## Background
Fabricators who weld pipes, shafts and frames by robot need the work turned so that each seam lies flat under the torch. Our customers build robot cells and order from our catalogue. They want a two-axis welding positioner: it holds the work between two chucks, turns it about its own axis and tilts it end over end. The spacing of the chucks can be set to the work.

## Goals
- Carry 1,000 kg with its fixture, the centre of mass up to 125 mm off the turning axis.
- Take work 700 to 1,700 mm long between the chuck faces and 1,000 mm across, with round ends of 30 to 200 mm.
- Tilt 45° each way, so that a fillet comes into the trough position, at 12°/s.
- Turn the work one full turn each way at 45°/s.
- Bring a seam back to its place within ±0.2 mm.
- Hold the load when power fails, and know both positions when it returns.
- Let one person set the spacing, without a crane.

## Constraints
- The robot's controller runs both axes: three-phase 200 V, 7.3 kW in all, and a two-channel stop circuit.
- The welding source returns 500 A at 60 % duty through the work. None may pass through a bearing.
- With the machine level, the turning axis lies 1,520 mm above the floor, to suit the robots' pedestals.
- Floor space is 4.4 by 2.1 m, on concrete that can be drilled. The machine weighs at most 2,500 kg.
- It works indoors, among spatter and grinding dust.
- We build 100 a year. Like others in this trade, we have a general machine, sheet-metal and welding shop. Outside suppliers offer castings, forgings, mouldings, extrusions, gears, heat treatment, plating, plastics and catalogue drives.

**Design reasoning**

## What the load asks of two axes
Turning is simple: 1,000 kg at 125 mm asks 1,000 × 9.81 × 0.125 = 1,230 N m. I size for 150 mm, which is 1,470 N m.

Tilting depends on the layout. I cross the two axes at right angles, so the tilt axis also lies 1,520 above the floor.

## One fixed end, one moving end
A single chuck on a tilting head would have no tailstock. But work 1.7 m long would hang on it with 9.81 × 0.85 = 8.3 kN m, and its free end would sag away from the seam. Two chucks on a tilting beam support both ends.

Moving both stocks alike would keep the work centred on the tilt axis, but the driven end would then need rails and moving motor cables. I fix the headstock and move only the tailstock, through 1,300. The chuck faces stand 636 to 1,936 apart.

The price is tilt torque. At the closest setting the work's centre lies 851 from the tilt axis, which gives 8.5 kN m with the 150 offset. The headstock, about 400 kg at 1.4 m, adds 5.5. With tailstock and beam I estimate 14.8 kN m, to be confirmed by weighing.

## Tilting with 15 kN m
A reducer on the tilt axis itself would need three times the torque of the 4,900 N m unit I use, and, unless hollow, would block the way for cables. Instead a 33-tooth pinion drives a crossed-roller slewing ring with 139 outer teeth. The motor gives 35 × 144 × 139/33 × 0.76 = 16.1 kN m, at 14.8°/s.

At the rated 15 kN m the teeth press with 15,000/0.417/cos 20° = 38 kN. That nearly fills the reducer's 40 kN output bearing, and an emergency stop reaches 61 kN. A roller bearing at the pinion's free end takes about two fifths, leaving 23 and 37 kN on the reducer. That share is an estimate and must be worked out before release, as 37 lies within a tenth of 40.

The overhung load puts about 18 kN m on the ring, or 4 × 18/(16 × 0.666) = 7 kN on the worst of its 16 inner M16 screws.

The drive hangs on two eccentric bushes, so the mesh can be set with the beam in place. The head end is always the heavier, so at steady speed the teeth stay on one flank.

## How far the beam can go down
The beam's end would reach the floor at 48°. Sensors limit speed to 3°/s beyond 35° and cut the drive at 45.4°. Polyurethane pads meet at 45.8° and steel blocks at 47°, with 17 left under the beam.

The cable chain's loop reaches further out. With the tailstock fully open, a loop ending 2,140 from the tilt axis would touch at 42.8°. I keep the chain short, so that it ends at 1,965. At the steel blocks 1,520 - 1,965 × sin 47° - 91 × cos 47° then leaves 21 under it, and more as the carriage comes in.

## Turning and gripping the work
A 1.8 kW motor and a 171:1 reducer give 11.5 × 171 × 0.8 = 1,570 N m at 52°/s. The three-jaw chucks, 400 across, grip 20 to 220, and centre and carry the work. A pin 160 off the axis drives it through a hole in the fixture or a forked carrier, with 1,500/0.16 = 9.4 kN.

The tail spindle runs in two taper roller bearings. If it carried the whole payload, its 80 journal would see 9,810 × 284/50,300 mm³, or about 55 MPa.

## Holding the spacing on a slope
At 45° the payload and a tailstock of about 360 kg slide with 1,360 × 9.81 × 0.707 = 9.4 kN. A self-locking Tr32 × 6 screw holds them. Held at one end only, it would be pushed over as much as 1,965, where its 25 core buckles at about 10 kN. I stretch it between two thrust bearings, so it only pulls.

Four blocks on size 35 rails carry the carriage. The worst sees about 9.4 × 0.79/1.12 + 9.4 × 0.85/0.96 = 15 kN of pull and 9.4 × (0.25 + 0.58/0.96) = 8 kN sideways, against 49.5. The handwheel sits beyond the headstock, clear of the work.

## A beam that is twisted more than bent
Two 200 × 100 × 5 tubes stand 600 apart. Half the payload and the headstock twist them with about 7.6 kN m, which bends the upper tube forwards and the lower one backwards: 7,600/0.6 × 1.15/149,000 mm³ gives about 100 MPa. S235 yields at 235, and the strips along the front add to the section. Fatigue at the welds by the hub is still to be worked out.

## Why it must be anchored
Loaded, the machine weighs about 31 kN. A tilt moment of 14.8 kN m moves its centre of mass 470 sideways, and the feet end at 495. A stop at 24 kN m would tip it without anchors; three on one side then pull about 9 kN together. The base runs forward under the work.

## Keeping 500 A out of the bearings
Laminate insulates the head chuck from its reducer and the tail spindle's housing from the tailstock. Two sprung copper contacts bear on a brass slip disc at the spindle's rear end. Their faces, 30 across, carry 500/(2 × 707) = 0.35 A/mm².

## Making 100 a year
Base, column, beam and tailstock are sawn tube, bar and cut plate, welded. The seats on the last three are machined after welding, because weld pull would spoil any seat cut before. The beam is stress-relieved first.

The headstock wraps round a reducer and a motor, so it is cast in iron with one core, side walls of 14 and 1° of draft. Most covers are folded DC01 sheet. The pinion is case-hardened 16MnCr5. Motors, reducers, slewing ring, rails, lead screw, chucks and bearings are bought.

## Cables through the tilt axis
The rotation motor's cables and the welding return pass through a 90 bore in the middle of the ring. On the beam, sheet ducts keep spatter off the motor's cables and part of the return. Only the return goes through the chain. A cell on a small board keeps the encoders' turn counts.

## Building and servicing it
The column goes on the base, then the ring with its hub, then the tilt drive through the column's rear window, then the beam. Rails, screw, tailstock and headstock follow. A shim under the headstock brings the spindles to one height. The mesh is set with the beam propped, and the pinion's second bearing goes on after that.

The ring's inner screws can be tightened later through four holes in the beam, by tilting each into line.

## Check against the brief
**Met by calculation:**
- Payload in turning: 1,500 N m is available for the 1,230 asked.
- Work: 636 to 1,936 long, about 1,210 across at the rail covers, ends of 20 to 220.
- Turning: one turn each way at 52°/s, limited by software only.
- Tilt range: 45° each way at every spacing, as the chain's loop clears the floor even at the steel blocks.
- Axis height 1,520; floor space 3.81 × 1.88 m, or 2.09 deep with work 1,000 across; motors of 200 V and 5.5 + 1.8 = 7.3 kW.
- Return: its path for 500 A leads past all bearings; how warm it gets is to be tested.
- Spacing: set by one person, as even 350 N of drag asks only 350 × 6/(2π × 0.35 × 90) = 11 N at the handle, but full travel takes 217 turns of the wheel.

**Missed in part:**
- Tilt speed is 14.5°/s only within 35° of level. Before release the slow zone must shrink to the stopping angle from 14.5°/s, worked out for the full load, and the buyer must say whether he can live with the slow stretch that is left. The model still has the slow zone from 35°.

**To be tested:**
- Payload in tilting: 15.0 kN m is available for an estimated 14.8, too thin a margin to call met before the parts are weighed. If they are heavier, the reducer's ratio must rise; the speed above 12°/s leaves room.
- The return of a seam within ±0.2 mm. It relies on the tilt's teeth staying on one flank, as their play is 0.25. The driver's play grows 500/160 = 3.1 times at the work's rim, so its fit in the fixture must be set first.
- Mass, estimated at 2,200 kg of the 2,500 allowed.
- Holding by the motors' brakes when power fails or the stop circuit opens, and the encoders' memory. The brakes must be specified above 14,800/607 = 24 N m for tilt and 1,470/171 = 8.6 for turning.
- The two-channel stop circuit: the stop button's contactors drop both drivers, and the limit sensors lead to the cabinet's safety relay. The wiring inside the cabinet isn't shown, and must be settled with the controller's.
- Covers and seals against spatter and dust; the clamp levers' track on the bed stays bare and needs a cover or wiper, which isn't in the model yet.

design.py (build123d, millimetres) builds the pieces and their assembly, and ends with product, the parts list, where each made piece names the folder of its shop programs. Its other words: bodies: what moves as one, the first standing still; joins: how the copies of a body hold; joints: a tree, each at 0 in the pose drawn; after: joints that move first; holds_by: the pair that keeps a setting, or hand, or load; stops: copies that meet at the end of a range; couples: gears, screws, belts and cables; cables: drawn only; order: each copy with the way it comes from, and how far; show: about six seconds of the product at work; stands: false if it is held, hung or bolted down; mounted: what a wall, door or bench holds; slings: cloth or cord fast to two bodies; carries: the load of its use; yearly: how many are made in a year; spec: the ratings, loads, sizes and flows of such a product; drives: what moves each axis; tools: tool points with their payload; unit: two parts of one bought reducer or screw; tolerances: datums, sizes and fits that matter, by piece. Part 1 of 5:

FILE: design.py
"""Two-axis welding positioner with adjustable chuck spacing, 1,000 kg.

x runs along the beam, y from the column toward the work, z up; y = 0 is the back of the column's front plate.
Heights on the beam and the stocks are measured from the tilt axis.
"""
import functools
import math
from itertools import pairwise

from build123d import *


# ---------------------------------------------------------------- axes
AXIS_Z = 1520  # tilt axis above the floor
SPIN_Y = 1000  # rotation axis
TILT_RANGE, SPIN_RANGE = 45, 360
PAYLOAD, ECCENTRICITY = 1000, 150

# ---------------------------------------------------------------- base
FOOT_T, FOOT_PITCH = 15, 708
FOOT_IN, FOOT_STEP, FOOT_OUT, FOOT_NECK, FOOT_W = -55, 80, 155, 100, 154  # from the side tube's middle
ANCHOR, ANCHOR_D, JACK = (117, -48), 22, (110, 45)  # anchor holes take M20
JACK_D, JACK_PITCH, JACK_L = 30, 1.5, 76  # they level the empty machine; the feet are then packed and anchored
TUBE_WALL, TUBE_R = 5, 10
BASE_TUBE = (75, 125)
BASE_X, BASE_Y, BASE_L = 340, 343, 1510  # side tubes: middle and length
BASE_TOP = FOOT_T + BASE_TUBE[1]
BASE_REAR = BASE_Y - BASE_L / 2
CROSS_Y = (-360, 0, BASE_Y, 1045)
CROSS_L = 2 * BASE_X - BASE_TUBE[0]
VENT_D = 6  # vents of closed tubes
CAP_T, PLUG_WELD_D, PLUG_WELD_IN = 3, 5, 7
DECK, DECK_Y = (704, 1035, 3), 45
GUSSET_T, GUSSET_TOE, GUSSET_TOP, GUSSET_HOLE = 15, (75, 20), (17, 98), (24, 40)
NUT_BAR, NUT_BAR_Y = (40, 25, 434), -409

# ---------------------------------------------------------------- column
FLANGE, FLANGE_Y, FLANGE_R = (750, 438, 35), -179, 15
FLANGE_WINDOW = (480, 330)
FLANGE_BOLT_Y = [-122 * k for k in range(4)]
COLUMN_W, COLUMN_D, COLUMN_TOP = 604, 392, 1990
COLUMN_T, COLUMN_BEND = 8, 10
COLUMN_FOOT = BASE_TOP + FLANGE[2]
TOP_T, EYE_X = 20, 200  # the eyes lift the column without the beam
FRONT_T, FRONT_W, FRONT_R, FRONT_BLEND = 20, 626, 467, 60
RIB_T, RIB_Z, RIB_LEGS, RIB_TIP, RIB_HOLE = 15, 161, (95, 74), 20, (32, 27)
DIAPHRAGM_Z, DIAPHRAGM_T, DIAPHRAGM_HOLE = (740, 1440), 10, (450, 260)
REAR_COVER, REAR_BEVEL, REAR_COVER_Z, REAR_RIM = (390, 620, 198), (75, 100), 1107, (444, 668)
REAR_SCREWS = [(x, z) for x in (-211, 211) for z in (-309, 318)]
REAR_WINDOW = (376, 596)  # passes the tilt drive, and the quill that faces its seat
REAR_SLOTS = dict(count=17, pitch=30.3, middle=30, length=105, width=5, depth=90)
COVER_T, RIM_T = 1.5, 2
ENTRY, ENTRY_Z, ENTRY_NOTCH, ENTRY_NOTCH_X, ENTRY_NOTCH_TOP = (244, 166, 2), 286, 50, 46, -11
ENTRY_SCREWS = [(x, z) for x in (-111, 111) for z in (-62, 69)]
ENTRY_WINDOW, ENTRY_WINDOW_Z = (190, 120), 300
TERMINAL_Z, TERMINAL_SCREW_X = 34, 31  # on the connector plate
SOCKET_PLATE, SOCKET_Y = (COLUMN_W - 2 * COLUMN_T, 170, 5), -125  # faces the entry window, with room before it for the plugs' hoods
SOCKET_X, SOCKET_CUT, SOCKET_HOLES = (-62, 62), (82, 35), (103, 32)  # size 16B, upright
BOARD, BOARD_AT, BOARD_HOLES, BOARD_LIFT = (84, 64, 1.6), (85, 1300), (74, 54), 8  # faces the rear window
BOARD_CELL, CELL_PEGS, CELL_PEG_D = (-26, 18), [(2.75, 6), (49.25, -6)], 2.65  # Keystone 2460 holder: its plus pin, and its pegs from there
BOARD_HOLE_D, BOARD_OUTLET = 3.2, (0, -26, 5)  # the mouth of its terminal block
EARTH_STUD = (0, -30)

# ---------------------------------------------------------------- cable ways
RETURN_D, TILT_POWER_D, SPIN_POWER_D, SIGNAL_D, WIRE_D = 20, 20, 14, 8, 5
CLIP_W, CLIP_WALL, CLIP_TAB, CLIP_REACH = 15, 2.8, 2, 20  # P-clips
BUNDLE_D = SPIN_POWER_D + SIGNAL_D
RISER_X, RISER_CLIP_Z, RISER_NOTCH = 190, (1300, 1385), (100, 40)  # the clips' screws face the rear window; the diaphragms' notches also clear the stops' screws
RISER_SCREWS = [(s * (RISER_X - CLIP_REACH), z) for s in (1, -1) for z in RISER_CLIP_Z]
TRAY_CLIP_Z = -7
DUCT, DUCT_FOOT, DUCT_X, DUCT_SCREW_Z = (84, 40), 23, (-760, 120, 1185), 55  # keeps spatter off the cables on the trays
GLAND_PITCH, GLAND_THREAD = 1.5, 8
GLANDS = {RETURN_D: (32, 36, 31), SPIN_POWER_D: (25, 29, 27), SIGNAL_D: (16, 20, 22)}  # by cable: thread, spanner, height

# ---------------------------------------------------------------- tilt bearing and drive
MODULE, RING_TEETH, PINION_TEETH, BACKLASH = 6, 139, 33, 0.15
# Each gear's teeth are thinner by BACKLASH. With beam and stocks hung, the drive is set to 0.25 of play where the mesh is tightest;
# the head end outweighs the tail at every length, so the teeth stay on one flank
CENTRES = MODULE * (RING_TEETH + PINION_TEETH) / 2
PINION_Z = AXIS_Z - CENTRES
RING_BORE, RING_RACE, RING_FACE, RING_STEP, RING_PILOT = 620, 720, 58, 15, 3  # each ring's height, their offset, and the height of both pilots
RING_SEAT = (604, RING_RACE + 4, 15)  # bore, outside, thickness before it is faced
RING_Y, RING_H = FRONT_T + RING_SEAT[2] - RING_PILOT, RING_FACE + RING_STEP
RING_SINK, RING_ACCESS, RING_GREASE_D = 50, 28, 6  # from the seat to the screws' heads; their holes in the hub disc; grease ways
RING_DOWEL, RING_DOWEL_SUNK, RING_SLOT = (10, 24), 16, (10.2, 9)  # the pilot alone centres the ring; its dowels clock it in radial slots of the seat: width, depth
HUB_Y, HUB_D, HUB_T, HUB_BORE = RING_Y + RING_H - RING_PILOT, 864, 25, 260
# The ring is re-torqued in place: its outer screws have hexagon heads, for a ring spanner from the side once the guards are off,
# and the tilt brings each inner screw behind one of four holes through the trays and the hub uprights
RING_PCD, HUB_PCD, KEY_HOLE, KEY_ANGLE = 666, 770, 25, 33.75
# Two dogs meet two pairs of blocks: the pads at 45.8 degrees, steel on steel at STOP_ANGLE, with the beam's corner 17 above the floor
STOP_ANGLE, DOG, DOG_R, DOG_SCREW_Y, DOG_DOWEL_X, DOG_SINK = 47, (60, 84, 70), 235, 21, 18, (33, 24)
BUFFER_BLOCK, BUFFER_HIGH, BUFFER_POCKET = (90, 76, 70), 37, (58, 20)
BUFFER_BLOCK_SCREWS, BUFFER_BLOCK_DOWEL, BUFFER_SINK = (36, 42), -9, 10
TILT_BUFFER, RAIL_BUFFER = (50, 25, 10, 28), (25, 20, 6, 18)  # diameter, height, stud and its length
# A sensor permits only while it sees metal. The cam's inner track ends at CREEP_ANGLE, from where the axis runs at 3 degrees a second; the outer ends at
# LIMIT_ANGLE, which drops the drive
CREEP_ANGLE, LIMIT_ANGLE = 35, 45.4
CAM_TRACKS = [(CREEP_ANGLE, CREEP_ANGLE), (LIMIT_ANGLE, LIMIT_ANGLE)]  # tail down, head down
CAM_R, CAM_T, CAM_SCREWS = (118, 154, 190), 4, (22, 202)
SENSOR_GAP, SENSOR_L = 3, 74
SLEEVE_BORE, SLEEVE_D, SLEEVE_FLANGE, SLEEVE_ENDS = 90, 110, (150, 10), (-30, 140)
DRIVE_SEAT, DRIVE_SEAT_R, DRIVE_SEAT_BORE, DRIVE_SEAT_STOCK = (334, 340, 12), 40, 280, 3  # on the front plate's back, faced parallel to the ring seat
DRIVE_PLATE, DRIVE_PLATE_CLEAR, DRIVE_HOLE = (350, 350, 25), 19, 240
# The drive slides in on two studs and hangs on an eccentric bush on each, which a socket wrench turns from the rear window; all eight M16 then hold it by friction
DRIVE_PLATE_STUDS, STUD = [(-146, 122), (146, 122)], (20, 70, 38)  # DIN 939: screwed end, length, thread for the nut
DRIVE_PLATE_SCREWS = [(x, -z) for x, z in DRIVE_PLATE_STUDS] + [(s * 105, t * 152) for s in (-1, 1) for t in (-1, 1)]
ECCENTRIC, ECCENTRIC_COLLAR, ECCENTRIC_BORE, THROW, ECCENTRIC_SLOT = (24, 24), (32, 8), 16.1, 1, 4  # diameter and length; flats and height; the second bush lies in a slot
PINION_HUB, PINION_NECK, PINION_L = 172, 32, 90
# The pinion runs in a second bearing at its free end, which takes two fifths of the teeth's force. Its plate finds its place on the journal once the mesh is set,
# and is pushed toward the head end until the rollers bear. Both rings are pressed, so the bearing has C3 clearance
OUTBOARD, OUTBOARD_RACE, JOURNAL_SHOULDER = (50, 80, 16), 57.5, (56, 2)  # NU 1010
OUTBOARD_CONE, OUTBOARD_CUP, OUTBOARD_RELIEF = OUTBOARD[0] + 0.02, OUTBOARD[1] - 0.02, (70, 1.5)  # m5 and M7; room for grease
STAND_R, STAND_STOCK, STAND_PITCH, STAND_CLEAR = (126, 170), 5, 32, 5  # a horseshoe round the pinion; degrees between its screws; from the hub disc
BRIDGE_T, BRIDGE_SINK = 20, (20, 13)
SINK_D, PINION_SINK = 26, 17  # counterbores for M16
PILOT, PILOT_H, PILOT_RECESS = 70, 7, 9
# Pitch circle, number and first angle of screws and dowels on the outputs; the reducers are ordered with these patterns
PINION_JOINT, FACE_JOINT = ((120, 12, 0), (148, 2, 15)), ((100, 6, 0), (136, 2, 90))
# The pilots alone centre pinion and faceplate, and the screws drive them by friction, 9.5 and 4 kN m; the dowels key them in radial slots
PINION_SLOT, FACE_SLOT, SLOT_L, PINION_SLOT_DEPTH = 12.2, 16.2, 3, 16  # widths, and the length between centres

# RV reducers: z = 0 is the front of the case's flange, the output faces +z; top is the angle of the upper grease way
TILT_RV = dict(name="RV-500N cycloidal reducer, 144:1, 4900 N m, output bearing 40 kN and 11 kN m", ratio=144, flange=325, flange_t=25, pilot=284, nose=20, rear=98, bore=240,
               output=220, face=50, pcd=304, screws=16, rear_pcd=262, hub=60, seal=(60, 80, 8), adapter=85, neck=230, room=170, ports=206, top=105, draw=(12, 130),
               joint=PINION_JOINT, dowel=(12, 26), grams=(20000, 35700, 1500))
SPIN_RV = dict(name="RV-160E cycloidal reducer, 171:1, 1568 N m", ratio=171, flange=280, flange_t=22, pilot=239, nose=12, rear=72, bore=200,
               output=180, face=36, pcd=260, screws=12, rear_pcd=219, hub=40, seal=(40, 62, 7), adapter=60, neck=172, room=124, ports=152, top=180, draw=(8, 100),
               joint=FACE_JOINT, dowel=(16, 25), grams=(10800, 15000, 600))
STAND_H = TILT_RV["face"] - DRIVE_SEAT[2] - DRIVE_PLATE[2] + PINION_L + JOURNAL_SHOULDER[1] - FRONT_T
ADAPTER_FLANGE, ADAPTER_PILOT, ORING_CORD = 16, 10, 3
GREASE_PLUG, GREASE_PITCH, GREASE_DEPTH = (10, 8), 1, 10  # beside each motor a nipple at the top and a drain plug at the bottom
LIFT_Z, LIFT_DEPTH = -30, 18  # the tilt drive is lifted by an M12 thread over its centre of gravity
# Servo motors: z = 0 is the flange's face, the shaft points to +z; plug is its thread, amperes and grams
TILT_MOTOR = dict(name="AC servo motor 180 frame, 5.5 kW, 200 V, 40 A, 35 N m, 1500 rpm, with thermal protector, 24 V brake and absolute encoder", frame=180, flange_t=18, pilot=114.3,
                  pilot_h=3, pcd=200, screw=12, shaft=35, shaft_l=79, key=(10, 8, 50), stator=240, brake=65, encoder=40, cap=110, rotor=100, plug=(58, 150, 750), grams=(20500, 8500, 4500, 500))
SPIN_MOTOR = dict(name="AC servo motor 130 frame, 1.8 kW, 200 V, 17 A, 11.5 N m, 1500 rpm, with thermal protector, 24 V brake and absolute encoder", frame=130, flange_t=12, pilot=110,
                  pilot_h=6, pcd=145, screw=8, shaft=22, shaft_l=55, key=(6, 6, 32), stator=150, brake=50, encoder=38, cap=90, rotor=70, plug=(40, 70, 420), grams=(6300, 2400, 1900, 400))
ENCODER_PLUG, MOTOR_SOCKET_H = 17, 14

# ---------------------------------------------------------------- gear guards
BAND_R, BAND_W, GUARD_T, BAND_LIP, BAND_START, BAND_END = 440, 80, 2, 462, 1.2, 57
BAND_LIP_SCREWS = 25
LUG, LUG_ANGLES = (24, 24, 3), (30, 90, 150, 210, 230, 310, 330)
LUG_R = BAND_R + LUG[0] / 2
GUARD_W, GUARD_Z, GUARD_D, GUARD_BEND, GUARD_LUG_Z = 480, (740, 1150), 86, 23, (810, 1080)

# ---------------------------------------------------------------- beam
BEAM_TUBE, BEAM_H, BEAM_ENDS = (200, 100), 700, (-1700, 1692)
HUB_PROUD, HUB_STOCK = 3, 2  # the hub plate alone bears on the disc, and is faced after welding
BEAM_Y = HUB_Y + HUB_T + HUB_PROUD
BEAM_MID, BEAM_FRONT = BEAM_Y + BEAM_TUBE[1], BEAM_Y + BEAM_TUBE[0]
UPRIGHT_L = BEAM_H - 2 * BEAM_TUBE[1]
UPRIGHT_X = (-1600, -705, 705, 1162)
UPRIGHT_VENT_X = 60  # under the trays; the holes for trays, ducts, rail covers and end plate are tapped in the finished frame
DEEP_UPRIGHT_X, HUB_UPRIGHT_X = (1312, 1628), 265
HUB_PLATE, HUB_PLATE_BORE = (2 * HUB_UPRIGHT_X - BEAM_TUBE[1], UPRIGHT_L, 23), 130
HUB_BOLTS = [(s * x, t * z) for s in (-1, 1) for t in (-1, 1) for x, z in ((170, 205), (170, 75), (60, 205))]
HUB_DOWELS, HUB_SLOT = [(-170, 0), (170, 0)], 16.2  # the first places the beam, and the second clocks it in a slot
PLUG_T, PLUG_SCREW_Y = 10, (184, 284)
CAP_NOTCH, CAP_NOTCH_AT = (10, 4), (60, 22)  # the caps are welded in these
# The beam is welded from the middle outward, straightened and stress-relieved; its bed is then cut BED_STOCK deep
STRIP, STRIP_L, BED_STOCK, SEAT_DEPTH = (120, 25), 2340, 5, 2
STRIP_X, STRIP_Z, STRIP_TOP = BEAM_ENDS[0] + STRIP_L / 2, (BEAM_H - STRIP[0]) / 2, BEAM_FRONT + STRIP[1]
BED_Y, BED_L, BED_EDGE, BED_CORNER = STRIP_TOP - BED_STOCK, 2020, 318, 8
SEAT_Y = BED_Y - SEAT_DEPTH
SHIM_T = 1  # under the headstock; it is chosen from 0.2 to 2 to bring the two spindles to one height
HEAD_PLATE_X = (1262, 1672)
FILLER_X = (BEAM_ENDS[0] + STRIP_L, HEAD_PLATE_X[0])  # a plain flat from the machined strip to the head plate
TRAY_T, TRAY_H, TRAY_SCREW_Z = 5, UPRIGHT_L - 2, 220
NEAR_TRAY_X, FAR_TRAY_X = (BEAM_ENDS[0] + 20, -HUB_PLATE[0] / 2), (HUB_PLATE[0] / 2, HEAD_PLATE_X[0])
TRAY_SCREWS = [(x, s * TRAY_SCREW_Z) for x in (*UPRIGHT_X, -HUB_UPRIGHT_X, HUB_UPRIGHT_X) for s in (-1, 1)]
RETURN_CLIP_X, MOTOR_CLIP_X = (-HUB_UPRIGHT_X, UPRIGHT_X[1]), (HUB_UPRIGHT_X, *UPRIGHT_X[2:])
TRAY_CLIP_SCREWS = [(x, TRAY_CLIP_Z) for x in RETURN_CLIP_X + MOTOR_CLIP_X]
DUCT_SCREWS = [(x, TRAY_CLIP_Z + s * DUCT_SCREW_Z) for x in RETURN_CLIP_X + MOTOR_CLIP_X for s in (-1, 1)]
RAIL_COVER_X, RAIL_COVER_T = (BEAM_ENDS[0], -682, 336, 796), 2
RAIL_COVER_Y, RAIL_COVER_TOP, RAIL_COVER_LIP, RAIL_COVER_SKIRT = (345, 450), 378, 354, 262
RAIL_COVER_SCREW_Y, RAIL_COVER_SCREW_IN = (378, 413), 15
BRACKET, BRACKET_LEG = (50, 40, 90), (86, 19)
BRACKET_TOP = RAIL_COVER_TOP - RAIL_COVER_T
END_T, END_NOTCH, END_CHAMFER = 3, (-104, 72), 14
END_SCREWS = [(365, 361), (400, 361), (436, 337), (436, 301)]

# ---------------------------------------------------------------- length setting
RAIL_Z, RAIL_L, RAIL_W, RAIL_H, RAIL_WAIST, RAIL_PITCH, RAIL_SINK = 280, 1920, 34, 29, 25, 80, 12  # size 35
RAIL_HOLES = [RAIL_PITCH * (k + 0.5) - RAIL_L / 2 for k in range(RAIL_L // RAIL_PITCH)]
RUNNER, RUNNER_STEEL, RUNNER_BODY, RUNNER_FLANGE, RUNNER_GAP, RUNNER_HOLES = (112.4, 100, 48), 80, 68, 18, 7.5, (62, 82)
CARRIAGE, CARRIAGE_X, RUNNER_X, RUNNER_SEAT = (600, 664, 25), -1180, 240, 1
CARRIAGE_Y = SEAT_Y + RUNNER[2] - RUNNER_SEAT
CARRIAGE_TOP = CARRIAGE_Y + CARRIAGE[2]
STOP, STOP_X, STOP_Z, STOP_SCREWS, STOP_HIGH = (30, 50, 75), 985, 263, 13, 58
STOP_FACE = STOP_X - STOP[0] / 2 - RAIL_BUFFER[1]
TRAVEL = [STRIP_X - CARRIAGE_X + s * (STOP_FACE - CARRIAGE[0] / 2) for s in (-1, 1)]
# The screw is stretched between two thrust bearings outside its supports, so that either way it only pulls
LEAD_D, LEAD, LEAD_Y, LEAD_Z, LEAD_JOURNAL = 32, 6, 300, 140, 20
SUPPORT, SUPPORT_X, SUPPORT_SCREWS = (40, 120, 105), (UPRIGHT_X[0], UPRIGHT_X[2]), 48
PAD, PAD_SUNK = (180, 130, 25), BED_STOCK + SEAT_DEPTH  # reaches the upright's side walls; its groove takes the screw's thrust
SUPPORT_Y = BEAM_MID + PAD[2] - PAD_SUNK
BUSH = (LEAD_JOURNAL, 26, 25)  # bore, outside, length
THRUST, THRUST_RACE, THRUST_SEAT = (LEAD_JOURNAL, 35, 10), 3.5, (35.2, 8)  # 51104
TENSION_NUT, TENSION_PITCH, TENSION_THREAD = (32, 10), 1, 16  # KMK4
LEAD_SHOULDERS = (SUPPORT_X[0] + SUPPORT[0] / 2 + 3, SUPPORT_X[1] - SUPPORT[0] / 2 - 3)
LEAD_THREADS = [(x + s * SUPPORT[0] / 2, x + s * (SUPPORT[0] / 2 + TENSION_THREAD)) for x, s in zip(SUPPORT_X, (-1, 1))]
SCREW_COVER, SCREW_COVER_SCREWS = (60, 20, 2), 20
# A shaft takes the screw through the deep uprights to a handwheel beyond the headstock, clear of the work
SHAFT_D, SHAFT_HOLE, COUPLING, CROSS_PIN = 18, 22, (36, 60), (6, 36)
COUPLING_X = LEAD_THREADS[1][1] + 3 + COUPLING[1] / 2
SHAFT_BLOCK, SHAFT_BLOCK_X, SHAFT_BLOCK_SCREWS, SHAFT_BLOCK_HIGH = (48, 70, 46), DEEP_UPRIGHT_X[1] + BEAM_TUBE[1] / 2, 24, 30
LOCK_Z, LOCK_L, LOCK_TURN = 30, 30, 180  # the knob that locks the shaft in its block
WHEEL_X, WHEEL_D, WHEEL_HUB = SHAFT_BLOCK_X + SHAFT_BLOCK[2] + 4, 200, 32
SHAFT_ENDS, PIN_X = (COUPLING_X + 1, WHEEL_X + WHEEL_HUB), (COUPLING_X - COUPLING[1] / 4, COUPLING_X + COUPLING[1] / 4, WHEEL_X + 12)
NUT_X, NUT_D, NUT_L, NUT_FLANGE, NUT_PCD = -935, 50, 48, (80, 12), 66
COUNTER_NUT_L, COUNTER_NUT_TURN, COUNTER_HOLES = 10, 25, 8  # it is turned until the thread's play is gone; at any angle its four slots lie over four of the holes
NUT_BRACKET, NUT_BRACKET_SCREWS, NUT_NOTCH = (130, 140, 60), (32, 104), (78, 48)  # the screw's cover passes through the notch
CLAMP_X, CLAMP_Z, CLAMP_L, CLAMP_TIGHT, CLAMP_TURN = -1330, 245, 90, (135, 200), 70  # freed, both levers sink and stay so; their track on the strips is bare
STRIP_EDGE = STRIP_Z - STRIP[0] / 2

# ---------------------------------------------------------------- cable chain
# With the tailstock fully open, as drawn, the loop clears the floor by 21 at the tilt's stop
CHAIN_Z, CHAIN_H, CHAIN_T, CHAIN_R, CHAIN_LOOP_X = -11, 160, 60, 183, -1750
CHAIN_WALL, CHAIN_CHEEK = 7, 10
CHAIN_LIP = (2, 10)  # along its lower edge
CHAIN_RECESSES, CHAIN_RECESS_DEPTH, CHAIN_RIB = [(-8, 60, 22), (19, 40, 12)], 5, 5  # in the cheeks of its end link: middle, length, width
CHAIN_BAR, CHAIN_BAR_X, CHAIN_PIVOT = (30, 4), -1695, (-1707, -18, 8)  # the last link's crossbars stand proud
CHAIN_COMB, COMB_PITCH, COMB_TEETH = (12, 8), 14, 8  # for cable ties
CHAIN_LOW = BEAM_MID + TRAY_T + CHAIN_T / 2
CHAIN_HIGH = CHAIN_LOW + 2 * CHAIN_R
CHAIN_FIXED_X, CHAIN_LINKS_X, CHAIN_MOUTH_X, CHAIN_END_X = -945, (-1720, -1665), -1599, -1560
CHAIN_SCREWS = [(x, z) for x in (-931, -846) for z in (-54, 28)]
ARM_T, ARM_SCREWS, ARM_EYE, ARM_EYE_D = 8, [(-1577, CHAIN_HIGH + y) for y in (-12, 12)], (-1555, 562), 8
CHAIN_FOOT, CHAIN_FOOT_X, CHAIN_FOOT_SCREWS = (60, 170, 10), -1448, 35
ARM_ROOT = CARRIAGE_TOP + CHAIN_FOOT[2]
ARM = [(-1595, 656), (-1595, 605), (-1540, ARM_ROOT), (-1420, ARM_ROOT), (-1420, 470), (-1495, 470), (-1555, 656)]

# ---------------------------------------------------------------- chucks and faceplates
CHUCK_D, CHUCK_H, CHUCK_BORE, CHUCK_REGISTER, CHUCK_PCD = 400, 95, 130, 340, 368
JAW_W, JAW_R, JAW_PROUD, JAW_SUNK, JAW_TRAVEL, JAW_ANGLES = 36, (110, 228), 22, 62, 100, (0, 120, 240)
JAW_GUIDE, JAW_STEP, JAW_PLAY = (20, 8, 5), 2, 0.05  # its grooves: under the chuck's face, width, depth
JAW_TOOTH = (12, 20, 5)
FACEPLATE_D, FACEPLATE_T = 408, 20
BACK_LAND, FRONT_LAND = (184, 1), (180, 3)  # recesses in the faceplate, left bare for friction and for the welding current
FACEPLATE_WEB, FACEPLATE_FRONT = FACEPLATE_T - BACK_LAND[1] - FRONT_LAND[1], FACEPLATE_T - BACK_LAND[1]  # from the spindle's face
CHUCK_PLATE_T, CHUCK_PLATE_STEP = 25, 4
INSULATOR_T, INSULATOR_HOLE, HEAD_INSULATOR_D, HEAD_INSULATOR_PCD = 5, 16.5, 402, 310
CENTRING_RING = (160, FRONT_LAND[1] + INSULATOR_T + CHUCK_PLATE_T + 0.5)  # bore, length
DRIVE_PIN, DRIVE_PIN_PCD = (20, 45), 240  # insulating pins that carry the torque, bonded in the chuck plate with epoxy
# The insulated M12 are tightened to 40 kN, which is 53 MPa on their glass-epoxy washers; bore, outside, length
INSULATING_BUSH, INSULATING_WASHER, THICK_WASHER = (12.5, 16, 27.5), (16, 35, 3), (13, 35, 5)
HEAD_JAW, TAIL_JAW = 60, 85
# The jaws centre the work, and a pin on the head chuck drives it, by a hole in its fixture or a forked carrier: 9.4 kN at the rated torque
DRIVER, DRIVER_SPIGOT, DRIVER_R, DRIVER_ANGLE, DRIVER_THREAD = (50, 45), (32, 20), 160, 210, 26

# ---------------------------------------------------------------- headstock: x from the front of its boss, y from the rotation axis
HEAD_X, HEAD_SEAT, HEAD_BACK = 1313, 54, 355
DRAFT, STOCK, HEAD_ROUND, HEAD_FILLET = 1, 3, 4, 4
HEAD_BOSS_R, HEAD_BOSS_L, HEAD_WEB, HEAD_WEB_BLEND = 207, 95, 50, 170
HEAD_FRONT_WALL, HEAD_FRONT_R = (78, 106), 220
HEAD_REAR_WALL, HEAD_REAR_R = (325, 353), 225
HEAD_BOX_R, HEAD_KNEE, HEAD_WAIST, HEAD_WALL = 211, -255, 110, 14
HEAD_PANEL = (150, 96, 4)  # raised on the slope under the knee
HEAD_SOLE = SEAT_Y - SPIN_Y
HEAD_FOOT_X, HEAD_FOOT_W, HEAD_FOOT_T, HEAD_BAR = (-20, HEAD_BACK), 500, 22, (42, 44)
HEAD_LEAN = HEAD_FOOT_W / 2 * math.tan(math.radians(DRAFT))
HEAD_BOLT_X = (87, 227)
HEAD_BOLTS = [(x, z) for x in HEAD_BOLT_X for z in (-190, -65, 65, 190)]
HEAD_DOWELS = list(zip(HEAD_BOLT_X, (110, -110)))  # reamed from behind once both spindles are in line; here in each piece alone
PULL_DOWEL = (16, 40, 8, 12)  # diameter, length, thread and its depth
HEAD_CLAMPS = [(y, z) for y in (-570, -390) for z in (-185, 185)]  # through both walls
HEAD_MOUTH, HEAD_FLOOR, HEAD_OPENING, HEAD_PAD = 360, 102, 220, 404
HEAD_POCKET = [(-195, 62), (-285, HEAD_WEB / 2 - HEAD_WALL), (HEAD_SOLE + HEAD_BAR[1] + 6, HEAD_WEB / 2 - HEAD_WALL)]  # half of the hollow in the web
HEAD_CABLE_Y, HEAD_CABLE_Z, HEAD_CABLE_X, HEAD_CABLE_SPOT = -560, {SPIN_POWER_D: -68, SIGNAL_D: 68}, 81, 40
LID_Z, LID_X, LID_Y, LID_W, LID_T = 228, 219, (-238, -38, 56), (140, 94), 2
LID_SCREWS = [(LID_X + s * x, y) for s in (-1, 1) for x, y in ((57, -216), (34, 44))]
LID_WINDOW = (90, 150, -125)
MOTOR_COVER, MOTOR_RIM = (230, 230, 74), (278, 278)
MOTOR_SCREWS = [(x, z) for x in (-128, 128) for z in (-120, 128)]
MOTOR_SLOTS = dict(count=6, pitch=30, middle=0, length=40, width=5, depth=38)

# ---------------------------------------------------------------- tailstock
TAIL_BACK, TAIL_FACE, TAIL_H, TAIL_END = -1176, -990, 410, 1230
TAIL_FRONT_T, TAIL_END_T, TAIL_EYE_Z = 25, 20, 168
TAIL_OPENING, TAIL_HOLE, TAIL_PCD = 250, 180, 210
TAIL_SPOTFACE = (256, 5)  # on the open side toward the work; it and the hole are cut after welding, from the runner blocks' seats
TAIL_COLLAR, HOUSING_SPIGOT = 12, (168, 154, 20)  # the insulator's collar centres the housing's spigot: outside, bore, length
TAIL_GUSSET, TAIL_GUSSET_Z = (230, 250, 10), 180
TAIL_COVER, TAIL_BEVEL, TAIL_RIM = (276, 278, 231), (20, 20), (286, 330)
TAIL_SCREWS = [(y, z) for y in (-122, 128) for z in (-153, 153)]
TAIL_SLOTS = dict(count=8, pitch=30, middle=0, length=135, width=4, depth=122)
SPACER_D, SPACER_L, SPACER_BORE = 150, 69, 50
# Inside, z from the mouth of the front bearing's seat toward the work; the housing's flange begins at HOUSING_NECK
HOUSING_L, HOUSING_D, HOUSING_NECK, HOUSING_FLANGE, HOUSING_SEAT, HOUSING_WAIST = 185, 165, 24, (240, 18), 44, 128
HOUSING_X = TAIL_FACE - TAIL_SPOTFACE[1] + INSULATOR_T - HOUSING_NECK
BEARING_BORE, BEARING_OD, BEARING_T, BEARING_B, BEARING_C = 80, 140, 28.25, 26, 22  # 30216
CUP_SEAT, CONE_SEAT = BEARING_OD - 0.04, BEARING_BORE + 0.03  # N7 and m6
TAIL_SEAL = (110, 140, 12)
SPINDLE_HEAD, SPINDLE_FACE, SPINDLE_END, SPINDLE_STUB = (150, 44), 46, -208, (50, 6)
LOCK_NUT, LOCK_NUT_Z, LOCK_PITCH = (105, 15), -189, 2  # KMK16
SLIP_D, SLIP_T, SLIP_PCD = 124, 22, 30
CONTACT_R, CONTACT_HEAD, CONTACT_STEM, CONTACT_FLATS, CONTACT_THREAD = 44, (32, 22), (22, 42), (19, 10), 27
# Each joint of the welding return has a steel M10 at 30 N m, a thick washer and a conical washer, which is drawn pressed flat: bore, outside, thickness
LUG_WASHER, CONICAL_WASHER = (10.5, 25, 4), (10.5, 23, 2.5)
HOLDER_T, HOLDER_W, HOLDER_DEEP, PILLAR_R, PILLAR = 44, 52, 38, 141, (20, 5, 75)
SPRING_D, SPRING_WIRE, SPRING_COILS, SPRING_FREE = 30, 2.5, 3, 39
LINK = (26, 5, 10)  # a braid, so that each contact follows the disc by itself: width, thickness, bow
SPRING_L = SPINDLE_END - SLIP_T + HOUSING_X - CONTACT_HEAD[1] - (TAIL_BACK - PILLAR[2] - HOLDER_DEEP)

# ---------------------------------------------------------------- threads and holes
PITCH = {3: 0.5, 4: 0.7, 5: 0.8, 6: 1, 8: 1.25, 10: 1.5, 12: 1.75, 16: 2, 20: 2.5}
CORE = {3: 2.5, 4: 3.3, 5: 4.2, 6: 5, 8: 6.8, 10: 8.5, 12: 10.2, 16: 14, 20: 17.5}
CLEAR = {3: 3.4, 4: 4.5, 5: 5.5, 6: 6.6, 8: 9, 10: 11, 12: 13.5, 16: 17.5, 20: 22}
HEAD = {3: 5.5, 4: 7, 5: 8.5, 6: 10, 8: 13, 10: 16, 12: 18, 16: 24, 20: 30}
WASHER = {6: (6.4, 12, 1.6), 16: (17, 30, 3), 20: (21, 37, 3)}
LARGE_WASHER, SMALL_WASHER = {6: (6.4, 18, 1.6), 8: (8.4, 24, 2)}, (17, 28, 2.5)
NUT = {4: (7, 3.2), 6: (10, 5.2), 10: (16, 8.4), 16: (24, 14.8)}
LEAD_IN = 1
EDGE_BREAK = 0.4  # milled on the outlines of the plates that a hand meets; other cut sheet is tumbled or brushed before it is coated; not drawn
FIT = 0.04  # off a pilot that slides into an H7 bore
LAMINATE_FIT = 0.1  # off a turned laminate ring in a milled bore
DOWEL_GRIP = 0.03  # a dowel reamer so much under size, where a through hole alone keeps the dowel
CLAMP_HOLE = 8  # holds a piece down on the mill
WELD_PLAY = 0.2  # off a plate that is welded in between two walls
UP, DOWN = (Align.CENTER, Align.CENTER, Align.MIN), (Align.CENTER, Align.CENTER, Align.MAX)


def polar(r, angle):
    return r * math.cos(math.radians(angle)), r * math.sin(math.radians(angle))


def circle(d, count, start=0):
    """Points on a bolt circle."""
    return [polar(d / 2, start + 360 * k / count) for k in range(count)]


def grid(w, h, x=0, y=0):
    return [(x + s * w / 2, y + t * h / 2) for s in (-1, 1) for t in (-1, 1)]


def at_z(points, z):
    return [(x, y, z) for x, y in points]


def carried(places, points):
    """The points of a piece, for each of its places in the plane."""
    return [tuple((at * Pos(x, y)).position)[:2] for at in places for x, y in points]


def front(x, y, z):
    """A place whose own z points toward the work; in it and the next three, own y is up."""
    return Plane((x, y, z), x_dir=(-1, 0, 0), z_dir=(0, 1, 0)).location


def rear(x, y, z):
    return Plane((x, y, z), x_dir=(1, 0, 0), z_dir=(0, -1, 0)).location


def right(x, y, z):
    return Plane((x, y, z), x_dir=(0, 1, 0), z_dir=(1, 0, 0)).location


def left(x, y, z):
    return Plane((x, y, z), x_dir=(0, -1, 0), z_dir=(-1, 0, 0)).location


FLIP = Rot(180, 0, 0)
RING_SCREWS, RING_DOWELS, RING_NIPPLES = circle(RING_PCD, 16, 11.25), circle(RING_PCD, 2), [polar(RING_PCD / 2, 270 + s * 22.5) for s in (-1, 1)]
KEY_HOLES = grid(*polar(RING_PCD, KEY_ANGLE))
RING_SEAT_CLAMPS = circle(RING_SEAT[0] - 16, 4)
HUB_SCREWS = circle(HUB_PCD, 24, 7.5)
STAND_SCREWS = [polar(sum(STAND_R) / 2, 270 + (k - 3.5) * STAND_PITCH) for k in range(8)]
STAND_CLAMPS = [STAND_SCREWS[k] for k in (0, 2, 5, 7)]
ECCENTRICS = [(x + THROW, z) for x, z in DRIVE_PLATE_STUDS]
DRIVER_AT = polar(DRIVER_R, DRIVER_ANGLE)
SLEEVE_SCREWS = circle(130, 4, 45)
(PINION_SCREWS, PINION_DOWELS), (FACE_SCREWS, FACE_DOWELS) = [[circle(*pattern) for pattern in joint] for joint in (PINION_JOINT, FACE_JOINT)]
CHUCK_SCREWS = circle(CHUCK_PCD, 3)
LUG_SCREWS = [polar(LUG_R, a) for a in LUG_ANGLES] + [(s * (GUARD_W + LUG[0]) / 2, z - AXIS_Z) for s in (1, -1) for z in GUARD_LUG_Z]
DOGS = [Rot(0, 0, a) * Pos(0, DOG_R) * Rot(0, 180, 0) for a in (0, 180)]
DOG_SCREWS, DOG_DOWELS, CAM_HOLES = circle(2 * DOG_SCREW_Y, 2, 90), circle(2 * DOG_DOWEL_X, 2), [(s * CAM_SCREWS[0], CAM_SCREWS[1]) for s in (-1, 1)]
BUFFER_BLOCKS = [Rot(0, 0, a - s * STOP_ANGLE) * Pos(s * (DOG[0] + BUFFER_BLOCK[0]) / 2, DOG_R) * Rot(0, 0, 90 + 90 * s) for a in (0, 180) for s in (-1, 1)]
BLOCK_SCREWS, BLOCK_DOWEL = grid(*BUFFER_BLOCK_SCREWS, BUFFER_BLOCK_DOWEL), [(BUFFER_BLOCK_DOWEL, 0)]
BUFFER_SCREWS, BUFFER_DOWELS = carried(BUFFER_BLOCKS, BLOCK_SCREWS), carried(BUFFER_BLOCKS, BLOCK_DOWEL)
SENSORS = [(0, -(inner + outer) / 2) for inner, outer in pairwise(CAM_R)]
RUNNERS = grid(2 * RUNNER_X, 2 * RAIL_Z)
RUNNER_SCREWS = [p for x, z in RUNNERS for p in grid(*RUNNER_HOLES, x, z)]
SOCKET_SCREWS = [p for x in SOCKET_X for p in grid(*SOCKET_HOLES[::-1], x)]
BOARD_SCREWS = grid(*BOARD_HOLES, *BOARD_AT)
PILLARS, CONTACTS = circle(2 * PILLAR_R, 2, 45), circle(2 * CONTACT_R, 2, 45)


# ================================================================ shared features
def turned(outline):
    """A body of revolution about z from its (radius, z) outline."""
    with BuildPart() as body:
        with BuildSketch(Plane.XZ):
            Polygon(*outline, align=None)
        revolve(axis=Axis.Z)
    return body.part


def ring(bore, d, length, z=0):
    return turned([(bore / 2, z), (d / 2, z), (d / 2, z + length), (bore / 2, z + length)])


@functools.cache
def blind(d, depth):
    """A drilled hole with its point, down from z = 0."""
    return turned([(0, 0), (d / 2, 0), (d / 2, -depth), (0, -depth - 0.3 * d)])


@functools.cache
def tapped(d, depth):
    """A blind thread, down from z = 0, with the core hole three pitches deeper."""
    r, floor = CORE[d] / 2, -depth - 3 * PITCH[d]
    return turned([(0, 0), (d / 2, 0), (d / 2, -depth), (r, -depth), (r, floor), (0, floor - 0.6 * r)])


def seat(d, top, bottom, both=False):
    """A bore with a lead-in at its top, or at both ends."""
    r, c = d / 2, LEAD_IN
    return turned([(0, top), (r + c, top), (r, top - c), *([(r, bottom + c), (r + c, bottom)] if both else [(r, bottom)]), (0, bottom)])


def tube(w, h, length):
    with BuildPart() as body:
        with BuildSketch():
            RectangleRounded(w, h, TUBE_R)
            RectangleRounded(w - 2 * TUBE_WALL, h - 2 * TUBE_WALL, TUBE_R - TUBE_WALL, mode=Mode.SUBTRACT)
        extrude(amount=length)
    return body.part


def bent(points, t, r):
    """The section of a sheet whose outside runs through the points, turning left at each with the inner radius r."""
    outer = [Vector(*p) for p in points]
    sides = [Vector(a.Y - b.Y, b.X - a.X).normalized() for a, b in pairwise(outer)]
    corners = [p + (a + b) * (t / (1 + a.dot(b))) for p, (a, b) in zip(outer[1:], pairwise(sides))]
    inner = [outer[0] + sides[0] * t, *corners, outer[-1] + sides[-1] * t]
    with BuildSketch() as section:
        with BuildLine():
            FilletPolyline(*outer, radius=r + t)
            FilletPolyline(*inner, radius=r)
            Line(outer[0], inner[0])
            Line(outer[-1], inner[-1])
        make_face()
    return section.sketch


def channel(width, legs, t, r):
    return bent([(-width / 2, legs), (-width / 2, 0), (width / 2, 0), (width / 2, legs)], t, r)


def keyhole(angle):
    """A slot for an M5 screw at the origin, and the hole that passes its head."""
    with BuildSketch() as hole:
        with Locations(polar(4, angle)):
            SlotCenterToCenter(8, CLEAR[5], rotation=angle)
        with Locations(polar(9, angle)):
            Circle(5)
    return hole.sketch


def louvred_box(size, slots, sides, bevel=None):
    """A cover folded from one blank, its corners welded; slots in the two walls that face along sides. Its back lies on z = 0."""
    w, h, depth = size
    bend, wing = 2 * COVER_T, COVER_T + 0.2
    low = [(-h / 2, bevel[1]), (bevel[0] - h / 2, 0)] if bevel else [(-h / 2, 0)]
    slope = math.atan2(*bevel[::-1]) if bevel else math.pi / 2
    heel = low[-1][0] + bend * math.tan(slope / 2)  # where the flat of the back ends
    with BuildPart() as box:
        with BuildSketch(Plane.YZ):
            add(bent([(-h / 2, depth), *low, (h / 2, 0), (h / 2, depth)], COVER_T, COVER_T))
        extrude(amount=w / 2 - wing, both=True)
        with BuildSketch(*[Plane.YZ.offset(x) for x in (-w / 2, w / 2 - bend)]):  # corner reliefs
            Polygon((heel, bend), (heel - bend * math.tan(slope / 2) * (1 + math.cos(slope)), bend * (1 - math.cos(slope))), low[-1], (h / 2, 0), (h / 2, bend), align=None)
        extrude(amount=bend, mode=Mode.SUBTRACT)
        with BuildSketch(Plane.XZ.offset(-heel)):
            add(channel(w, 2 * bend, COVER_T, COVER_T))
        extrude(amount=heel + bend - h / 2)
        with BuildSketch(*[Plane.YZ.offset(x) for x in (-w / 2, w / 2 - COVER_T)]):
            Polygon((-h / 2, depth + wing), *low, (h / 2, 0), (h / 2, depth + wing), align=None)
            offset(amount=-wing, kind=Kind.INTERSECTION)
            Rectangle(h, 2 * bend, mode=Mode.SUBTRACT)
        extrude(amount=COVER_T)
        with BuildSketch(Plane.YZ if sides == "X" else Plane.XZ):
            with Locations((slots["middle"], depth - slots["depth"])):
                with GridLocations(slots["pitch"], 1, slots["count"], 1):
                    SlotOverall(slots["length"], slots["width"], rotation=90)
        extrude(amount=max(w, h), both=True, mode=Mode.SUBTRACT)
    return box.part


def cover_rim(size, box, screws, angle):
    with BuildPart() as rim:
        with BuildSketch():
            RectangleRounded(*size, 8)
            RectangleRounded(box[0] - 8, box[1] - 8, 3, mode=Mode.SUBTRACT)
            with Locations(*screws):
                add(keyhole(angle), mode=Mode.SUBTRACT)
        extrude(amount=RIM_T)
    return rim.part


def dowel_slots(joint, width):
    """Radial slots over the dowels of a reducer's output."""
    pcd, count, start = joint[1]
    with BuildSketch() as slots:
        with PolarLocations(pcd / 2, count, start):
            SlotCenterToCenter(SLOT_L, width)
    return slots.sketch

def gear(teeth):
    """An involute outline of 20 degrees with a tooth on +x."""
    pitch = MODULE * teeth / 2
    base, tip, root = pitch * math.cos(math.radians(20)), pitch + MODULE, pitch - 1.25 * MODULE
    involute = lambda r: math.tan(math.acos(base / r)) - math.acos(base / r)
    half = lambda r: math.degrees((math.pi * MODULE / 2 - BACKLASH) / (2 * pitch) + involute(pitch) - involute(max(r, base)))
    start = max(base, root)
    radii = [start + (tip - start) * f for f in ((0, 0.08, 0.25, 0.55, 1) if base > root else (0, 0.5, 1))]
    foot = half(root) + math.degrees(0.13 * MODULE / root) * (base > root)
    edges = []
    for a in (360 * k / teeth for k in range(teeth)):
        for s in (-1, 1):
            flank = [polar(r, a + s * half(r)) for r in radii]
            edges += [Edge.make_three_point_arc(*flank[k:k + 3]) for k in range(0, len(flank) - 1, 2)]
            if base > root:
                edges.append(Edge.make_line(polar(root, a + s * foot), flank[0]))
        edges.append(Edge.make_three_point_arc(*[polar(tip, a + s * half(tip)) for s in (-1, 0, 1)]))
        edges.append(Edge.make_three_point_arc(*[polar(root, a + b) for b in (foot, 180 / teeth, 360 / teeth - foot)]))
    return Face(Wire.combine(edges)[0])


# ================================================================ base
def make_base_side():
    with BuildPart() as side:
        add(tube(*BASE_TUBE, BASE_L))
        with Locations(*[front(0, BASE_TUBE[1] / 2, y - BASE_REAR) for y in FLANGE_BOLT_Y]):
            Hole(CLEAR[20] / 2, 2 * TUBE_WALL)
    return side.part


def make_cross_tube():
    with BuildPart() as cross:
        add(tube(*BASE_TUBE, CROSS_L))
        with Locations(rear(0, -BASE_TUBE[1] / 2, CROSS_L / 2)):
            Hole(VENT_D / 2, 2 * TUBE_WALL)
    return cross.part


def make_nut_bar():
    with BuildPart() as bar:
        Box(*NUT_BAR, align=UP)
        with Locations(*[front(0, NUT_BAR[1] / 2, y - NUT_BAR_Y) for y in FLANGE_BOLT_Y]):
            Hole(20 / 2)
    return bar.part


def make_base_cap():
    """Plug-welded on the tube's end."""
    w, h = BASE_TUBE
    with BuildPart() as cap:
        with BuildSketch():
            RectangleRounded(w, h, TUBE_R)
            with Locations(*[p for s in (-1, 1) for p in ((s * (w / 2 - PLUG_WELD_IN), 0), (0, s * (h / 2 - PLUG_WELD_IN)))]):
                Circle(PLUG_WELD_D / 2, mode=Mode.SUBTRACT)
        extrude(amount=CAP_T)
    return cap.part


def make_deck():
    with BuildPart() as deck:
        with BuildSketch():
            RectangleRounded(*DECK[:2], 3)
        extrude(amount=DECK[2])
    return deck.part


def make_foot_plate():
    half = [(FOOT_IN, FOOT_NECK / 2), (FOOT_STEP - 14, FOOT_NECK / 2), (FOOT_STEP + 2, FOOT_W / 2), (FOOT_OUT, FOOT_W / 2)]
    with BuildPart() as foot:
        with BuildSketch() as outline:
            Polygon(*[(x, -y) for x, y in half], *half[::-1], align=None)
            fillet(outline.vertices(), 10)
        extrude(amount=FOOT_T)
        with Locations(ANCHOR):
            Hole(ANCHOR_D / 2)
        with Locations(JACK):
            Hole(JACK_D / 2)
    return foot.part


def make_foot_gusset():
    with BuildPart() as gusset:
        with BuildSketch():
            Polygon((0, 0), (GUSSET_TOE[0], 0), GUSSET_TOE, GUSSET_TOP, (0, GUSSET_TOP[1]), align=None)
            with Locations(GUSSET_HOLE):
                Circle(10, mode=Mode.SUBTRACT)
        extrude(amount=GUSSET_T)
    return gusset.part


# ================================================================ column
def make_column_flange():
    with BuildPart() as flange:
        with BuildSketch():
            RectangleRounded(*FLANGE[:2], FLANGE_R)
            RectangleRounded(*FLANGE_WINDOW, 40, mode=Mode.SUBTRACT)
        extrude(amount=FLANGE[2])
        with Locations(*[(s * BASE_X, y - FLANGE_Y) for s in (-1, 1) for y in FLANGE_BOLT_Y]):
            Hole(CLEAR[20] / 2)
    return flange.part


def make_column_shell():
    """Back and sides from one plate; its back lies on z = 0 and y is the height over the flange."""
    cover, entry = REAR_COVER_Z - COLUMN_FOOT, ENTRY_Z - COLUMN_FOOT
    with BuildPart() as shell:
        with BuildSketch(Plane.XZ):
            add(channel(COLUMN_W, COLUMN_D, COLUMN_T, COLUMN_BEND))
        extrude(amount=-(COLUMN_TOP - TOP_T - COLUMN_FOOT))
        with BuildSketch():
            with Locations((0, cover)):
                RectangleRounded(*REAR_WINDOW, 12)
            with Locations((0, ENTRY_WINDOW_Z - COLUMN_FOOT)):
                RectangleRounded(*ENTRY_WINDOW, 8)
        extrude(amount=COLUMN_T, mode=Mode.SUBTRACT)
        with Locations(*[(x, cover + z) for x, z in REAR_SCREWS], *[(x, entry + z) for x, z in ENTRY_SCREWS]):
            Hole(5 / 2, COLUMN_T)
    return shell.part


def make_front_plate():
    """Its origin lies on the tilt axis, on its back."""
    below, above, drive = COLUMN_FOOT - AXIS_Z, COLUMN_TOP - AXIS_Z, PINION_Z - AXIS_Z
    with BuildPart() as plate:
        with BuildSketch() as outline:
            with Locations((0, below)):
                Rectangle(FRONT_W, above - below, align=(Align.CENTER, Align.MIN))
            Circle(FRONT_R)
            fillet([v for v in outline.vertices() if 1 < abs(v.Y) < FRONT_R], FRONT_BLEND)
            fillet(outline.vertices().group_by(Axis.Y)[-1], 20)
            Circle(SLEEVE_D / 2 + 0.5, mode=Mode.SUBTRACT)
            with Locations((0, drive)):
                Circle(DRIVE_HOLE / 2, mode=Mode.SUBTRACT)
        extrude(amount=FRONT_T)
        for d, points in ((16, RING_SCREWS + BUFFER_SCREWS), (16 - DOWEL_GRIP, BUFFER_DOWELS), (GREASE_PLUG[0], RING_NIPPLES), (6, SLEEVE_SCREWS + LUG_SCREWS), (18, SENSORS)):
            with Locations(*points):
                Hole(d / 2)
        with Locations((0, drive)), Locations(*DRIVE_PLATE_STUDS, *DRIVE_PLATE_SCREWS):
            Hole(16 / 2)
        with Locations(*[(x, z - AXIS_Z) for x, z in RISER_SCREWS]):
            Hole(6 / 2)
        with Locations(*[Pos(-x, z - AXIS_Z) * FLIP for x, z in BOARD_SCREWS]):
            add(tapped(3, 8), mode=Mode.SUBTRACT)
    return plate.part


def make_ring_seat():
    """Welded on the front plate, and then faced down to a pilot for the slewing ring."""
    bore, d, t = RING_SEAT
    with BuildPart() as seat_ring:
        add(ring(bore, d, t - RING_PILOT))
        add(ring(bore, RING_BORE - 0.1, t))
        with BuildSketch():  # lugs that hold it on the mill
            with PolarLocations(bore / 2 - 4, len(RING_SEAT_CLAMPS)):
                RectangleRounded(30, 30, 6)
            Circle(RING_BORE / 2 - 4, mode=Mode.INTERSECT)
        extrude(amount=t)
        for d, points in ((16, RING_SCREWS), (RING_GREASE_D, RING_NIPPLES), (CLAMP_HOLE, RING_SEAT_CLAMPS)):
            with Locations(*points):
                Hole(d / 2)
        with BuildSketch(Plane.XY.offset(t - RING_PILOT)):
            with PolarLocations(RING_PCD / 2, len(RING_DOWELS)):
                SlotCenterToCenter(SLOT_L, RING_SLOT[0])
        extrude(amount=-RING_SLOT[1], mode=Mode.SUBTRACT)
    return seat_ring.part


def make_drive_seat():
    """Its faced side is z = 0."""
    with BuildPart() as pad:
        with BuildSketch():
            RectangleRounded(*DRIVE_SEAT[:2], DRIVE_SEAT_R)
            Circle(DRIVE_SEAT_BORE / 2, mode=Mode.SUBTRACT)
        extrude(amount=DRIVE_SEAT[2])
        with Locations(*DRIVE_PLATE_STUDS, *DRIVE_PLATE_SCREWS):
            Hole(16 / 2)
    return pad.part


def below_hub(bore=0):
    """A round about the pinion's axis, cut back where the hub disc turns."""
    with BuildSketch() as outline:
        Circle(STAND_R[1])
        if bore:
            Circle(bore, mode=Mode.SUBTRACT)
        with Locations((0, CENTRES)):
            Circle(HUB_D / 2 + STAND_CLEAR, mode=Mode.SUBTRACT)
        fillet([v for v in outline.vertices() if v.Y > 1], 6)
    return outline.sketch


def make_bearing_stand():
    """Welded on the front plate, and then faced with the ring seat; its top is z = 0."""
    with BuildPart() as stand:
        extrude(below_hub(STAND_R[0]), amount=STAND_H, dir=(0, 0, 1))
        with Locations(*[Pos(x, y) * FLIP for x, y in STAND_SCREWS]):
            add(tapped(12, 26), mode=Mode.SUBTRACT)
        with Locations(*STAND_CLAMPS):
            Hole(CLAMP_HOLE / 2)
    return stand.part


def make_top_plate():
    with BuildPart() as top:
        with BuildSketch() as outline:
            Rectangle(COLUMN_W, COLUMN_D)
            fillet(outline.vertices().group_by(Axis.Y)[0], COLUMN_BEND + COLUMN_T)
        extrude(amount=TOP_T)
        with GridLocations(2 * EYE_X, 1, 2, 1):
            Hole(16 / 2)
    return top.part


def make_diaphragm():
    with BuildPart() as diaphragm:
        with BuildSketch() as outline:
            Rectangle(COLUMN_W - 2 * COLUMN_T - WELD_PLAY, COLUMN_D - COLUMN_T - WELD_PLAY)
            chamfer(outline.vertices(), 20)
            RectangleRounded(*DIAPHRAGM_HOLE, 40, mode=Mode.SUBTRACT)
            with Locations(*[(s * RISER_X, (COLUMN_D - COLUMN_T) / 2) for s in (-1, 1)]):
                RectangleRounded(RISER_NOTCH[0], 2 * RISER_NOTCH[1], 20, mode=Mode.SUBTRACT)
        extrude(amount=DIAPHRAGM_T)
    return diaphragm.part


def make_side_rib():
    a, b = RIB_LEGS
    with BuildPart() as rib:
        with BuildSketch():
            Polygon((0, 0), (a, 0), (a, RIB_TIP), (RIB_TIP, b), (0, b), align=None)
            with Locations(RIB_HOLE):
                Circle(12, mode=Mode.SUBTRACT)
        extrude(amount=RIB_T)
    return rib.part


def make_socket_plate():
    w, h, t = SOCKET_PLATE
    with BuildPart() as plate:
        with BuildSketch():
            Rectangle(w - WELD_PLAY, h)
            with Locations(*[(x, 0) for x in SOCKET_X]):
                RectangleRounded(*SOCKET_CUT[::-1], 3, mode=Mode.SUBTRACT)
        extrude(amount=t)
        for d, points in ((4, SOCKET_SCREWS), (6, [EARTH_STUD])):
            with Locations(*points):
                Hole(d / 2)
    return plate.part


def make_backup_board():
    """Carries the cell that keeps both encoders' turn counts."""
    with BuildPart() as board:
        with BuildSketch():
            Rectangle(*BOARD[:2])
            with GridLocations(*BOARD_HOLES, 2, 2):
                Circle(BOARD_HOLE_D / 2, mode=Mode.SUBTRACT)
            with Locations(BOARD_CELL), Locations(*CELL_PEGS):
                Circle(CELL_PEG_D / 2, mode=Mode.SUBTRACT)
        extrude(amount=BOARD[2])
    return board.part


def make_rear_cover():
    return louvred_box(REAR_COVER, REAR_SLOTS, "X", REAR_BEVEL)


def make_rear_cover_rim():
    return cover_rim(REAR_RIM, REAR_COVER, REAR_SCREWS, -90)


def make_connector_plate():
    with BuildPart() as plate:
        with BuildSketch():
            RectangleRounded(*ENTRY[:2], 8)
            with Locations(*[(s * ENTRY_NOTCH_X, ENTRY_NOTCH_TOP - ENTRY[1] / 2) for s in (-1, 1)]):
                SlotOverall(ENTRY[1], ENTRY_NOTCH, rotation=90, mode=Mode.SUBTRACT)
            with Locations(*ENTRY_SCREWS):
                add(keyhole(-90), mode=Mode.SUBTRACT)
            with Locations((0, TERMINAL_Z)):
                RectangleRounded(38, 18, 2, mode=Mode.SUBTRACT)
                with GridLocations(2 * TERMINAL_SCREW_X, 1, 2, 1):
                    Circle(CLEAR[6] / 2, mode=Mode.SUBTRACT)
        extrude(amount=ENTRY[2])
    return plate.part


# ================================================================ tilt drive
DRIVE_PLATE_SEAT = TILT_RV["pilot"] + 0.1


def make_reducer_plate():
    with BuildPart() as plate:
        with BuildSketch():
            RectangleRounded(*DRIVE_PLATE[:2], 12)
        extrude(amount=DRIVE_PLATE[2])
        add(seat(DRIVE_PLATE_SEAT, DRIVE_PLATE[2], 0), mode=Mode.SUBTRACT)
        for d, points in ((12, rv_screws(TILT_RV)), (DRIVE_PLATE_CLEAR, DRIVE_PLATE_SCREWS), (ECCENTRIC[0], ECCENTRICS[:1])):
            with Locations(*points):
                Hole(d / 2)
        with BuildSketch():
            with Locations(ECCENTRICS[1]):
                SlotCenterToCenter(ECCENTRIC_SLOT, ECCENTRIC[0])
        extrude(amount=DRIVE_PLATE[2], mode=Mode.SUBTRACT)
    return plate.part


ECCENTRIC_R = ECCENTRIC[0] / 2 - 0.15
ECCENTRIC_OUTSIDE = [(ECCENTRIC_R - LEAD_IN, -ECCENTRIC[1]), (ECCENTRIC_R, LEAD_IN - ECCENTRIC[1]), (ECCENTRIC_R, 0)]


def make_eccentric_bush():
    """Its collar stands on z = 0."""
    flats, high = ECCENTRIC_COLLAR
    with BuildPart() as bush:
        with BuildSketch():
            RegularPolygon(flats / 2, 6, major_radius=False)
        extrude(amount=high)
        add(turned([(0, -ECCENTRIC[1]), *ECCENTRIC_OUTSIDE, (0, 0)]))
        with Locations((-THROW, 0)):
            Hole(ECCENTRIC_BORE / 2)
    return bush.part


def adapter_outline(rv, motor):
    """Outside from the reducer's end to the motor's, then the inside back again; z = 0 bears on the reducer."""
    pilot, flange, neck, end = rv["bore"] / 2 - FIT / 2, rv["pilot"] / 2 - 1, rv["neck"] / 2, -rv["adapter"]
    register, seal, c = motor["pilot"] / 2 + FIT / 2, rv["seal"][1] / 2, LEAD_IN
    step = end + motor["pilot_h"] + 1
    lip = step + rv["seal"][2] + 0.5
    outside = [(pilot - c, ADAPTER_PILOT), (pilot, ADAPTER_PILOT - 2 * c), (pilot, 0), (flange, 0), (flange, -ADAPTER_FLANGE), (neck, -ADAPTER_FLANGE), (neck, end + c), (neck - c, end)]
    inside = [(register + c, end), (register, end + c), (register, step), (seal + 0.5, step), (seal, step + 1.5), (seal, lip), (seal - 6, lip), (seal - 6, lip + 6),
              (rv["room"] / 2, lip + 6), (rv["room"] / 2, ADAPTER_PILOT)]
    return outside, inside


ORING_GROOVE = (2.5, 4, 2.5)  # from the shoulder, width, depth


def grease_ports(rv):
    """The upper and the lower mouth in the adapter's motor end, z outward."""
    return [Pos(x, y, -rv["adapter"]) * FLIP for x, y in circle(rv["ports"], 2, rv["top"])]


def motor_adapter(rv, motor):
    outside, inside = adapter_outline(rv, motor)
    with BuildPart() as adapter:
        add(turned(outside + inside))
        add(ring(rv["bore"] - 2 * ORING_GROOVE[2], rv["bore"], ORING_GROOVE[1], ORING_GROOVE[0]), mode=Mode.SUBTRACT)
        with Locations(*circle(rv["rear_pcd"], 8, 22.5)):
            Hole(CLEAR[8] / 2)
        with Locations(*[Pos(x, y, -rv["adapter"]) * FLIP for x, y in circle(motor["pcd"], 4, 45)]):
            add(tapped(motor["screw"], 2 * motor["screw"]), mode=Mode.SUBTRACT)
        with Locations(*grease_ports(rv)):
            CounterBoreHole((GREASE_PLUG[0] - GREASE_PITCH) / 2, GREASE_PLUG[0] / 2, GREASE_DEPTH)
    return adapter.part


def make_tilt_motor_adapter():
    with BuildPart() as adapter:
        add(motor_adapter(TILT_RV, TILT_MOTOR))
        with Locations(front(0, TILT_RV["neck"] / 2, LIFT_Z)):
            add(tapped(12, LIFT_DEPTH), mode=Mode.SUBTRACT)
    return adapter.part


def make_rotation_motor_adapter():
    return motor_adapter(SPIN_RV, SPIN_MOTOR)


JOURNAL_ENDS = (PINION_L + JOURNAL_SHOULDER[1], PINION_L + JOURNAL_SHOULDER[1] + OUTBOARD[2])
PINION_JOURNAL = [(OUTBOARD_CONE / 2 - LEAD_IN, JOURNAL_ENDS[1]), (OUTBOARD_CONE / 2, JOURNAL_ENDS[1] - LEAD_IN), (OUTBOARD_CONE / 2, JOURNAL_ENDS[0]),
                  (JOURNAL_SHOULDER[0] / 2, JOURNAL_ENDS[0]), (JOURNAL_SHOULDER[0] / 2, PINION_L)]
